**Toggle latch for machine covers and cases**

**Who needs it and why**
- Builders of small machines, tool boxes and cases need to pull a removable cover against a fixed panel and hold it there.
- Users open and close it often, by hand, without tools.

**Product**
- A small toggle latch in two halves, one for each panel. Both panels lie in one plane.

**Fits**
- M4 screws with 8 mm pan heads, supplied by the customer.
- Holes are 36 mm apart on the fixed panel and 30 mm apart on the cover. The two rows are parallel, centred on each other and 32 mm apart with the cover closed.

**Targets**
- Shut, at most 65 mm long, 50 mm wide and 16 mm high, screws aside.
- At most 30 g for both halves.
- Clamps the panels with at least 120 N.
- Takes a 200 N pull between the panels without lasting bend.
- Catches a cover standing 2 mm away and draws it in.
- Stays locked with the cover 1.5 mm proud of the fixed panel.
- Needs at most 30 N from a thumb or finger, to shut or to open.
- Survives an 80 N push on the shut lever.
- Lasts 5,000 openings.

**Environment**
- Indoor workshops with dust, oil and some damp. No red rust after 48 hours of neutral salt spray to ISO 9227.

**Business**
- 300,000 a year.
- Factory cost of at most €0.35, packed without screws.

**Who makes it**
- We are a general hardware firm with turning, milling, moulding, die casting, welding, press work, wire forming, cold forming and assembly. Outside firms do heat treatment and plating, and stockists supply springs and fasteners.

## Design

**What the latch has to do**

The cover must be caught 2 mm away, drawn in, clamped with 120 N and kept locked when it sits 1.5 mm proud. At €0.35 there is no money for many pieces or for setting each latch by hand.

I put a lever and its base on the fixed panel and a hook, the keeper, on the cover. A wire loop joins them. Three points in the side view decide everything: the lever's pivot, the loop's axis in the lever, and the wire's seat in the hook. When they line up, the pull is greatest. Past that dead centre, the pull holds the lever shut.

**Where the spring comes from**

Two rigid panels and a rigid loop would clamp only if every hole were perfect, so something must stretch.

| Question | Option | At the brief's limits | Result |
|---|---|---|---|
| Spring | Straight-legged loop | 162 N lengthens a 24 mm leg of 2 mm wire by only 0.006 mm, so only bending at the corners gives | Stiffer, so hole errors cost more clamp force |
| | Threaded draw rod and nut | Takes up hole errors, but adds threaded pieces and a setting job | Loses on cost |
| | Loop with arched legs | Stretches by 0.6 mm, with no extra piece | Chosen |
| Loop axis to pivot | 7 mm | Open, the crossbar clears the hook's tip by 1.1 mm; 2 mm is needed | Too short |
| | 9.5 mm | Clears it by 2.7 mm | Chosen |
| Loop holes | Level with the pivot | A cover 1.5 mm proud uses up the whole lock | Unsafe |
| | 1 mm lower | 0.6 mm of lock is left | Chosen |
| Strip | 2 mm | About 33 g | Too heavy |
| | 1.5 mm | About 26 g | Chosen |

**Loads to design for**

I rate the latch at 245 N, about a fifth above the brief. The loop is stretched by 0.5 mm when shut and 0.6 mm at dead centre. I estimate its clamp force at 270 N, somewhere between 200 and 320 N depending on friction at its ends. Dead centre then gives 270 × 0.6 / 0.5 = about 325 N, which is the pull I size the chain for. Loop ends that stick in their holes could bring it nearer 320 × 0.6 / 0.5 = 384 N.

**Making the lock hold, yet open by finger**

Shut, the loop's line passes 1.2 mm under the pivot. The lever has gone 12 degrees past dead centre, and its flanges rest on the base's wings. A harder pull only presses them down harder.

The thumb tab's tip is 33.7 mm from the pivot. Holding the lever shut is worth 270 × 1.2 / 33.7 = 9.6 N at the tab. With friction I expect about 16 N to shut and 13 N to open. The tab rises by 30 degrees, so its tip leaves 12.4 mm over the panel for a finger.

An 80 N push on the tab bends its root, 11.5 mm wide, with 80 × 5 / 4.3 = 93 MPa, and a thumb's full 100 N with 116 MPa. Soft strip yields near 200 MPa.

**Keeping the base flat on the panel**

The base is a hat section: a bridge 12.4 mm wide, two walls and two wings. The lever's arms straddle the walls with 0.3 mm on each side. The pivot is 5.5 mm above the panel, and the wings reach 16.4 mm ahead of the screws. The pull therefore lifts at the screws with only 325 × 5.5 / 16.4 = 109 N, shared by two.

The bridge also stops the open lever at 94 degrees. It ends 6 mm behind the pivot, so the loop's ends can come down behind it.

**Hook and wire**

The keeper's tongue rises as a 55 degree ramp and curls back over the wire. The crossbar drops onto the flat strip, and the lever draws it up the ramp into the curl. The curl's inside radius is 1.1 mm, for wire of 1 mm radius.

At the tongue's root, bending gives 325 × 3.3 / 6 = 179 MPa and direct pull 14 MPa. That is close to yield, and the inside of the bend sees more. Sticking loop ends bring 384 × 3.3 / 6 + 384 / 24 = 227 MPa, which is past yield, so the keeper needs a stronger strip than DC01, and then a proof test.

The legs' arches rise 4.1 mm on the wire's centre line. At dead centre the arch alone brings a bending stress of 162 × 4.1 / 0.785 = about 850 MPa. Soft wire would take a set; spring wire of this size breaks only near 1,800 MPa. The legs also stand outside the hook and the lever's arms, which bends them sideways; that stress must be added before the wire's grade is fixed.

**One rivet, set from outside**

Two short rivets would need their tails set inside a hat only 9.4 mm wide. One rivet through both arms and both walls has its head and tail outside, where tools reach. The loop's legs pass about 1 mm outside them.

**Pieces and processes**

At 300,000 a year, progressive dies pay for themselves on the three strip pieces.

| Piece | Material | Process | What it asks of the shape |
|---|---|---|---|
| Base | DC01 strip, 1.5 mm | Progressive die, tumble, zinc | Inside radii of 0.75 mm; reliefs from the pivot holes into the upper bends |
| Lever | DC01 strip, 1.5 mm | Progressive die, tumble, zinc | Tab no wider than the flat between the flange bends |
| Keeper | DC01 strip, 1.5 mm, so far; a stronger strip is needed | Progressive die, tumble, zinc | A flat between ramp bend and curl; rounded inside corners at the tongue's root |
| Loop | Spring steel wire, 2 mm | Bent from coil, stress relieved, tumbled, zinc, baked | Bent to its finished shape; straight lengths between bends |
| Rivet | C10C | Cold headed, tumbled, zinc, tail rolled at assembly | Shallow hollow in the tail |

All pieces are plated apart, with about 8 microns of zinc, so that the joint faces are coated too. Baking drives out hydrogen, which could crack the spring wire. Nothing is bought in finished; the customer supplies the screws.

**Putting it together**

1. Lay the base in a nest and lower the lever over it.
2. Push the rivet through from the left. Roll its tail over from the right to a fixed height, so that the arms stay free.
3. Put one end of the loop into its hole, spring the other out by about 3 mm and let it snap in.
4. Try the action on a gauge and pack the keeper loose.

**Check against the brief**

| Target | Verdict |
|---|---|
| 65 × 50 × 16 mm | Met: 58.3 × 44.6 × 13.7 mm |
| 30 g | Met: about 26 g (strip pieces 23, loop and rivet 3) |
| M4 holes, 36 and 30 mm apart, rows 32 mm apart | Met, with 4.3 mm holes |
| 120 N clamp | To be tested: about 270 N as fitted, and 246 N if screws tightened to 1.2 N m slip at dead centre. Missed if all four are left looser and slip through their play: about 100 N is left |
| 200 N pull | Not shown: the hook is the weak place and can yield as the latch shuts; to be tested once its strip is stronger |
| Cover 2 mm away | Met: 2.7 mm |
| Cover 1.5 mm proud | Met: 0.6 mm of lock left |
| 30 N by hand | To be tested: about 16 N to shut, 13 N to open |
| 80 N push | To be tested; 93 MPa at the tab's root |
| 5,000 openings | To be tested, mainly on the loop |
| 48 hours of salt spray | To be tested |
| 300,000 a year | Not shown: dies, wire bending and cold heading suit it, but machine and assembly times must be worked out |
| €0.35 | Not costed. Five pieces, plain strip, no adjuster and a snapped-in loop serve it, but strip, plating and labour must be added up before the dies are ordered |

The price of having no adjuster is accurate drilling. Rows 0.2 mm too far apart bring 270 × 0.8 / 0.5 = 432 N at dead centre, which overloads the hook. This stays open: the stronger keeper must be sized for it, and the buyer asked how accurately he drills. The deep lock costs some finger force, which I accept for the proud cover.

Two smaller weak spots remain. The base's pivot holes lie 1.9 mm from the lower bends, less than two strip thicknesses, so their roundness needs watching. With the lever fully open, the loop's corners can touch the keeper's screw heads; the loop is free to ride up over them.

To keep 120 N, the screws must be kept from slipping through their play, so the pack must be printed with their tightening torque, 1.2 N m. Each screw then presses with about 1,200 / (0.2 × 4) = 1,500 N, and even at an oily friction of 0.1 a pair holds 2 × 1,500 × 0.1 = 300 N; any slip at dead centre ends there and leaves 300 − 270 × 0.1 / 0.5 = 246 N when shut.

design.py (build123d, millimetres) builds the pieces and their assembly, and ends with product, the parts list, where each made piece names the folder of its shop programs. Its other words: bodies: what moves as one, the first standing still; joins: how the copies of a body hold; joints: a tree, each at 0 in the pose drawn; after: joints that move first; holds_by: the pair that keeps a setting, or hand, or load; stops: copies that meet at the end of a range; followers: pushed along until they touch; order: each copy with the way it comes from, and how far; show: about six seconds of the product at work; stands: false if it is held, hung or bolted down; mounted: what a wall, door or bench holds; set: formed after fitting; yearly: how many are made in a year; spec: the ratings, loads, sizes and flows of such a product.

FILE: design.py
"""Over-centre toggle latch with wire loop and keeper, shut. The pivot lies at y = 0, the panels at z = 0."""
from math import asin, atan2, degrees, radians, tan

from build123d import *


T = 1.5  # mild steel strip of base, lever and keeper
BEND_R = 0.75  # inside radius of the square bends
CORNER_R = 0.75  # corners of the blanks
FIX_D = 4.3  # clearance hole for an M4 screw
PIVOT_Z = 5.5
WORKING_PULL, THUMB_FORCE = 245, 100  # newtons: the rating, and a thumb's full push on the tab

# Base
BASE_PITCH, BASE_HOLE_Y, BASE_FRONT = 36, 11, -5.4
WING_R, WING_TOE = 4.3, 8.7  # the round tip, and where the slanting edge starts
BRIDGE_W, BRIDGE_H = 12.4, 9.5
BRIDGE_REAR, NOTCH_W = 6, 14  # the loop's ends come down behind the bridge
CARRIER_W, MARK_W = 6, 0.8  # the bridge is cut from the strip between two shallow marks
WALL_HOLE_D = 2.7  # the rivet turns in it
NECK_W, NECK_ANGLE = 1.6, 55  # a relief runs from each rivet hole so far up the bend, which would else swell and pull it oval

# Lever
LEVER_W, LEVER_H = 16, 11.5
TOP_FRONT, TOP_REAR = 4.6, 28
NOSE_R = 3.4  # the arms swing clear of the bends at the foot of the walls
LIP_W, LIP_L = 6.4, 0.3  # meets the bridge when the lever is open
RELIEF_W, RELIEF_L = 1.5, 0.1
TAB_ANGLE, TAB_BEND_R = 30, 1.5
TAB_SIDE, TAB_SLOPE, TAB_END_R, TAB_CORNER_R = 2.6, 22, 12, 1.5
CRANK, CRANK_DROP = 9.5, 1  # the loop's holes lie behind the pivot, and below it for the lock
PIVOT_HOLE_D, LOOP_HOLE_D = 2.6, 2.3
HEEL_FRONT, HEEL_REAR, HEEL_RAMP = 9, 15, 2  # the flanges land on the wings when it is shut
TAIL_Z, FLANGE_R = 6, 2  # the flanges taper to leave room for a finger

# Keeper
KEEPER_PITCH, KEEPER_W = 30, 9
KEEPER_Y = -21  # mounted 0.5 further from the base than where the shut, unstretched loop would just touch it
HOOK_W, HOOK_CORNER_R = 16, 2.5
RAMP_ANGLE, RAMP_BEND_R, RAMP_L = 55, 1, 1.8
CURL_ANGLE, CURL_R, TIP_L = 100, 1.1, 1.8

# Loop: spring wire, bent to its finished shape; sizes on its centre line
WIRE_D, WIRE_BEND_R = 2, 3
LOOP_FRONT_W, LOOP_REAR_W = 23, 20.8
BOW, BOW_R = 5.5, 14  # the legs are arched, as springs: the height where their two slopes meet, and the radius there
LOOP_GAP = 9  # between the wire's ends
LOOP_CLEAR = 150  # degrees from shut, swung up off the hook
# Free, its ends and arches are bent so many degrees further, and it is 0.6 shorter than at dead centre. Shut, it stays
# stretched by 0.5 and clamps with about 270 N; 100 N are left if all four screws slip through their play
END_PRELOAD, BOW_PRELOAD = 6, 5

# Rivet: one through both arms and both walls
HEAD_D, HEAD_H, HEAD_RIM = 4.5, 0.7, 0.3
SHANK_D, HOLLOW_D, HOLLOW_L, ROLL_D = 2.5, 1.7, 0.4, 4  # hollow tail, rolled over on the right arm


def way(angle):
    return Vector(1, 0).rotate(Axis.Z, angle)


# Worked out; points of the side view are (y, z)
OUTER_R = BEND_R + T
BASE_REAR = BASE_HOLE_Y + WING_R
WING_REACH = Vector(BASE_PITCH / 2 - WING_TOE, BASE_HOLE_Y - BASE_FRONT)
WING_SLANT = atan2(WING_REACH.Y, WING_REACH.X) - asin(WING_R / WING_REACH.length)  # radians
TAB_W = LEVER_W - 2 * OUTER_R
RAMP_Y = KEEPER_Y + KEEPER_W / 2 + CORNER_R
RAMP_FOOT = Vector(RAMP_Y, T + RAMP_BEND_R) - way(RAMP_ANGLE + 90) * RAMP_BEND_R
CURL_CENTRE = RAMP_FOOT + way(RAMP_ANGLE) * RAMP_L + way(RAMP_ANGLE + 90) * CURL_R
LEVER_Y = (SHANK_D - WALL_HOLE_D) / 2  # shut, the loop's pull has taken up the play of both hinges
PIVOT = Vector(LEVER_Y, PIVOT_Z)
LOOP_AXIS = Vector(LEVER_Y + CRANK + (WIRE_D - LOOP_HOLE_D) / 2, PIVOT_Z - CRANK_DROP)
PULL = LOOP_AXIS - CURL_CENTRE  # passes 1.2 under the pivot, which keeps the lever shut
LOOP_TILT = degrees(atan2(PULL.Y, PULL.X))
DEAD_CENTRE = (CURL_CENTRE - PIVOT).length + (LOOP_AXIS - PIVOT).length
# The loop is drawn at its longest, as over dead centre; shut, it really springs back 0.1 into the hook
LOOP_L = DEAD_CENTRE - (CURL_R - WIRE_D / 2)
LIP = Vector(TOP_FRONT - LIP_L, LEVER_H - T - PIVOT_Z)
OPEN_ANGLE = 180 - degrees(asin((BRIDGE_H - PIVOT_Z) / LIP.length) + atan2(LIP.Y, LIP.X))


def wing_corners():
    """The right wing from above, front to rear, as (x, y, radius)."""
    return [(WING_TOE, BASE_FRONT, CORNER_R), (BASE_PITCH / 2 + WING_R / tan(WING_SLANT / 2), BASE_REAR, WING_R),
            (NOTCH_W / 2, BASE_REAR, CORNER_R), (NOTCH_W / 2, BRIDGE_REAR, CORNER_R)]


def flange_corners():
    """A flange of the lever from the side, round the nose to the rear, as (y, z, radius)."""
    high, low = PIVOT_Z + NOSE_R, PIVOT_Z - NOSE_R
    return [(TOP_FRONT, high, CORNER_R), (-NOSE_R, high, NOSE_R), (-NOSE_R, low, NOSE_R), (HEEL_FRONT - HEEL_RAMP, low, FLANGE_R),
            (HEEL_FRONT, T, FLANGE_R), (HEEL_REAR, T, FLANGE_R), (TOP_REAR, TAIL_Z, FLANGE_R)]


def tab_corners():
    """The end of the thumb tab, from the end of its bend, as (across, along, radius)."""
    apex = TAB_SIDE + TAB_W / 2 * tan(radians(TAB_SLOPE))
    return [(TAB_W / 2, TAB_SIDE, TAB_CORNER_R), (0, apex, TAB_END_R), (-TAB_W / 2, TAB_SIDE, TAB_CORNER_R)]


def mirrored(corners):
    return corners + [(-x, *rest) for x, *rest in reversed(corners)]


def rounded_polygon(corners):
    with BuildSketch() as polygon:
        with BuildLine():
            FilletPolyline([c[:2] for c in corners], radius=[c[2] for c in corners], close=True)
        make_face()
    return polygon.sketch


def hat(inset):
    """The section under the base's upper face (inset 0) or its lower face (inset T)."""
    wall, foot = BRIDGE_W / 2 - inset, T - inset
    return rounded_polygon(mirrored([(wall, BRIDGE_H - inset, OUTER_R - inset), (wall, foot, BEND_R + inset), (BASE_PITCH, foot, 0), (BASE_PITCH, -T, 0)]))


def make_base():
    with BuildPart() as base:
        with BuildSketch(Plane.XZ):  # bridge, walls and wings
            add(hat(0))
            add(hat(T), mode=Mode.SUBTRACT)
        extrude(amount=BASE_REAR, both=True)
        with BuildSketch():  # outline, marks and fixing holes
            add(rounded_polygon(mirrored(wing_corners())))
            with Locations((0, BASE_FRONT)), GridLocations(CARRIER_W + MARK_W, 0, 2, 1):
                Rectangle(MARK_W, 2 * RELIEF_L, mode=Mode.SUBTRACT)
            with Locations((0, BASE_HOLE_Y)), GridLocations(BASE_PITCH, 0, 2, 1):
                Circle(FIX_D / 2, mode=Mode.SUBTRACT)
        extrude(amount=BRIDGE_H, mode=Mode.INTERSECT)
        with Locations(Plane.YZ), Locations((0, PIVOT_Z)):  # rivet holes
            Hole(WALL_HOLE_D / 2)
        neck_end = Location((BRIDGE_W / 2 - OUTER_R, 0, BRIDGE_H - OUTER_R), (0, 90 - NECK_ANGLE, 0))
        with BuildSketch(Plane(neck_end).offset(OUTER_R)):  # their reliefs
            SlotOverall(2 * NECK_W, NECK_W, align=(Align.MIN, Align.CENTER))
        neck = extrude(amount=-2 * T, mode=Mode.PRIVATE)
        add([neck, neck.mirror(Plane.YZ)], mode=Mode.SUBTRACT)
    return base.part


def make_lever():
    with BuildPart() as lever:
        with BuildSketch(Plane.XZ):  # channel
            RectangleRounded(LEVER_W, 2 * LEVER_H, OUTER_R)
            RectangleRounded(LEVER_W - 2 * T, 2 * (LEVER_H - T), BEND_R, mode=Mode.SUBTRACT)
        extrude(amount=TOP_REAR, both=True)
        with BuildSketch(Plane.YZ):  # flanges with their arms and holes
            add(rounded_polygon([(TOP_FRONT, LEVER_H, 0), *flange_corners(), (TOP_REAR, LEVER_H, 0)]))
            with Locations((0, PIVOT_Z)):
                Circle(PIVOT_HOLE_D / 2, mode=Mode.SUBTRACT)
            with Locations((CRANK, PIVOT_Z - CRANK_DROP)):
                Circle(LOOP_HOLE_D / 2, mode=Mode.SUBTRACT)
        extrude(amount=LEVER_W, both=True, mode=Mode.INTERSECT)
        with Locations((0, TOP_FRONT, LEVER_H - T / 2)):  # lip between two reliefs
            Box(LIP_W + 2 * RELIEF_W, 2 * RELIEF_L, T, mode=Mode.SUBTRACT)
            Box(LIP_W, 2 * LIP_L, T)
        tab_bend = Location((0, TOP_REAR, LEVER_H + TAB_BEND_R), (TAB_ANGLE, 0, 0))
        with BuildSketch(Plane.XZ.offset(-TOP_REAR)):  # bend of the thumb tab
            with Locations((0, LEVER_H - T / 2)):
                Rectangle(TAB_W, T)
        revolve(axis=tab_bend.x_axis, revolution_arc=TAB_ANGLE)
        with BuildSketch(Plane(tab_bend).offset(-TAB_BEND_R)):  # thumb tab
            add(rounded_polygon([(TAB_W / 2, 0, 0), *tab_corners(), (-TAB_W / 2, 0, 0)]))
        extrude(amount=T, dir=-tab_bend.z_axis.direction)
    return lever.part


def make_keeper():
    tip_angle = RAMP_ANGLE + CURL_ANGLE
    with BuildPart() as keeper:
        with BuildSketch(Plane.YZ):  # ramp and curl
            with BuildLine():
                foot = JernArc((RAMP_Y, T / 2), (1, 0), RAMP_BEND_R + T / 2, RAMP_ANGLE)
                ramp = PolarLine(foot @ 1, RAMP_L, RAMP_ANGLE)
                curl = JernArc(ramp @ 1, ramp % 1, CURL_R + T / 2, CURL_ANGLE)
                end = PolarLine(curl @ 1, TIP_L, tip_angle) @ 1
            trace(line_width=T)
        extrude(amount=HOOK_W / 2, both=True)
        with BuildSketch(Location((0, end.X, end.Y), (tip_angle, 0, 0))):  # round corners of the tip
            Rectangle(HOOK_W, 2 * HOOK_CORNER_R)
            with Locations((0, -HOOK_CORNER_R)):
                SlotOverall(HOOK_W, 2 * HOOK_CORNER_R, mode=Mode.SUBTRACT)
        extrude(amount=T, both=True, mode=Mode.SUBTRACT)
        with BuildSketch():  # strip with its fixing holes, and the root of the tongue
            with Locations((0, KEEPER_Y)):
                SlotCenterToCenter(KEEPER_PITCH, KEEPER_W)
                with GridLocations(KEEPER_PITCH, 0, 2, 1):
                    Circle(FIX_D / 2, mode=Mode.SUBTRACT)
            with Locations((0, RAMP_Y)):
                Rectangle(HOOK_W + 2 * CORNER_R, CORNER_R, align=(Align.CENTER, Align.MAX))
                with GridLocations(HOOK_W + 2 * CORNER_R, 0, 2, 1):
                    Circle(CORNER_R, mode=Mode.SUBTRACT)
        extrude(amount=T)
    return keeper.part


LOOP_CORNERS = mirrored([(LOOP_GAP / 2, 0, 0), (LOOP_REAR_W / 2, 0, 0), ((LOOP_REAR_W + LOOP_FRONT_W) / 4, -LOOP_L / 2, BOW), (LOOP_FRONT_W / 2, -LOOP_L, 0)])
LOOP_RADII = [WIRE_BEND_R, BOW_R, WIRE_BEND_R] * 2


def make_loop():
    """As stretched by the lever, with its ends on the x axis."""
    with BuildPart() as loop:
        with BuildLine() as path:
            FilletPolyline(LOOP_CORNERS, radius=LOOP_RADII)
        with BuildSketch(Plane(path.wire() @ 0, z_dir=path.wire() % 0)):
            Circle(WIRE_D / 2)
        sweep(path=path.wire())
    return loop.part


def make_rivet():
    """As set. The head bears on z = 0, and the rolled tail on the other side of the lever."""
    crown, rim = (0, HEAD_H), (HEAD_D / 2, HEAD_RIM)
    roll, hollow = (ROLL_D / 2, -LEVER_W), (HOLLOW_D / 2, -LEVER_W)
    with BuildPart() as rivet:
        with BuildSketch(Plane.XZ):
            with BuildLine():
                TangentArc(crown, rim, tangent=(1, 0))
                Polyline(rim, (HEAD_D / 2, 0), (SHANK_D / 2, 0), (SHANK_D / 2, -LEVER_W), roll)
                TangentArc(roll, hollow, tangent=(0, -1))
                Polyline(hollow, (HOLLOW_D / 2, HOLLOW_L - LEVER_W), (0, HOLLOW_L - LEVER_W), crown)
            make_face()
        revolve(axis=Axis.Z)
    return rivet.part


def pose(lever, height):
    """The joints when the lever is raised by that angle and the loop's crossbar is at that height."""
    rise = PIVOT_Z + (LOOP_AXIS - PIVOT).rotate(Axis.Z, lever).Y - height
    return {"lever": lever, "loop": lever + LOOP_TILT - degrees(asin(rise / LOOP_L))}


if __name__ == "__main__":
    assembly = Compound(children=[
        Location() * make_base(),  # Base-1
        Location((0, LEVER_Y, 0)) * make_lever(),  # Lever-1
        Location((-LEVER_W / 2, LEVER_Y, PIVOT_Z), (0, -90, 0)) * make_rivet(),  # Rivet-1
        Location((0, LOOP_AXIS.X, LOOP_AXIS.Y), (LOOP_TILT, 0, 0)) * make_loop(),  # Loop-1
        Location() * make_keeper(),  # Keeper-1
    ])

IN_HOOK, ON_STRIP = pose(25, CURL_CENTRE.Y), pose(OPEN_ANGLE, T + WIRE_D / 2 + 0.1)
product = {
    "name": "Over-centre toggle latch with wire loop and keeper",
    "yearly": 300000,
    "pieces": {
        "Base": {"folder": "base", "material": "steel DC01", "finish": "zinc steel"},
        "Lever": {"folder": "lever", "material": "steel DC01", "finish": "zinc steel"},
        "Keeper": {"folder": "keeper", "material": "steel DC01", "finish": "zinc steel"},
        "Loop": {"folder": "loop", "material": "spring steel", "finish": "zinc steel"},
        "Rivet": {"folder": "rivet", "material": "cold-heading steel C10C", "finish": "zinc steel", "set": True},
    },
    "bodies": {"frame": ["Base-1", "Keeper-1"], "lever": ["Lever-1", "Rivet-1"], "loop": ["Loop-1"]},
    "joins": [["Rivet-1", "Lever-1", "stake"], ["Loop-1", "Lever-1", "snap"]],
    "joints": [
        # Shut, the loop's pull on the keeper, past dead centre, holds the lever
        {"name": "lever", "type": "hinge", "on": "frame", "moves": "lever", "at": [0, LEVER_Y, PIVOT_Z], "axis": [1, 0, 0],
         "range": [0, OPEN_ANGLE], "holds_by": ["Loop-1", "Keeper-1"]},
        {"name": "loop", "type": "hinge", "on": "lever", "moves": "loop", "at": [0, LOOP_AXIS.X, LOOP_AXIS.Y], "axis": [-1, 0, 0],
         "range": [0, LOOP_CLEAR], "after": {"lever": OPEN_ANGLE}},
    ],
    # As the lever rises, the crossbar slides out of the hook and onto the keeper's strip; from there it can be swung clear
    "followers": [{"joint": "loop", "between": ["Loop-1", "Keeper-1"], "toward": -1}],
    # Shut, past dead centre, the heels press on the wings; open, the lip meets the bridge
    "stops": [{"joint": "lever", "at": at, "between": ["Lever-1", "Base-1"]} for at in (0, OPEN_ANGLE)],
    "order": [
        {"put": ["Base-1"]},
        {"put": ["Lever-1"], "from": [0, 0, 1], "travel": 15},
        {"put": ["Rivet-1"], "from": [-1, 0, 0], "travel": 20},
        # One end goes into its hole; the other is sprung out by 3 (25 N, half of what the wire bears) and snaps into its own
        {"put": ["Loop-1"], "from": [0, 0, 1], "travel": 15},
        # The keeper is packed loose, and is hooked on with the lever open when the latch is mounted
        {"put": ["Keeper-1"], "path": [[0, 4, 0], [0, 0, -10]]},
    ],
    "show": [
        {"move": IN_HOOK, "seconds": 0.5},
        {"move": ON_STRIP, "seconds": 1},
        {"move": {"loop": LOOP_CLEAR}, "seconds": 1.2},
        {"move": ON_STRIP, "seconds": 1.2},
        {"move": IN_HOOK, "seconds": 1.2},
        {"move": {"lever": 0, "loop": 0}, "seconds": 0.5},
    ],
    "spec": {"mates": [["Base-1", f"holes {BASE_PITCH}"], ["Keeper-1", f"holes {KEEPER_PITCH}"]], "loads": [
        {"on": "Loop-1", "newtons": WORKING_PULL, "way": [0, -1, 0], "at": [0, CURL_CENTRE.X, CURL_CENTRE.Y]},
        {"on": "Keeper-1", "newtons": WORKING_PULL, "way": [0, 1, 0], "at": [0, CURL_CENTRE.X + CURL_R, CURL_CENTRE.Y]},
        {"joint": "lever", "newtons": THUMB_FORCE}]},
    "stands": False,
    "mounted": ["Base-1", "Keeper-1"],  # each by two M4 screws, which come with the panels
}
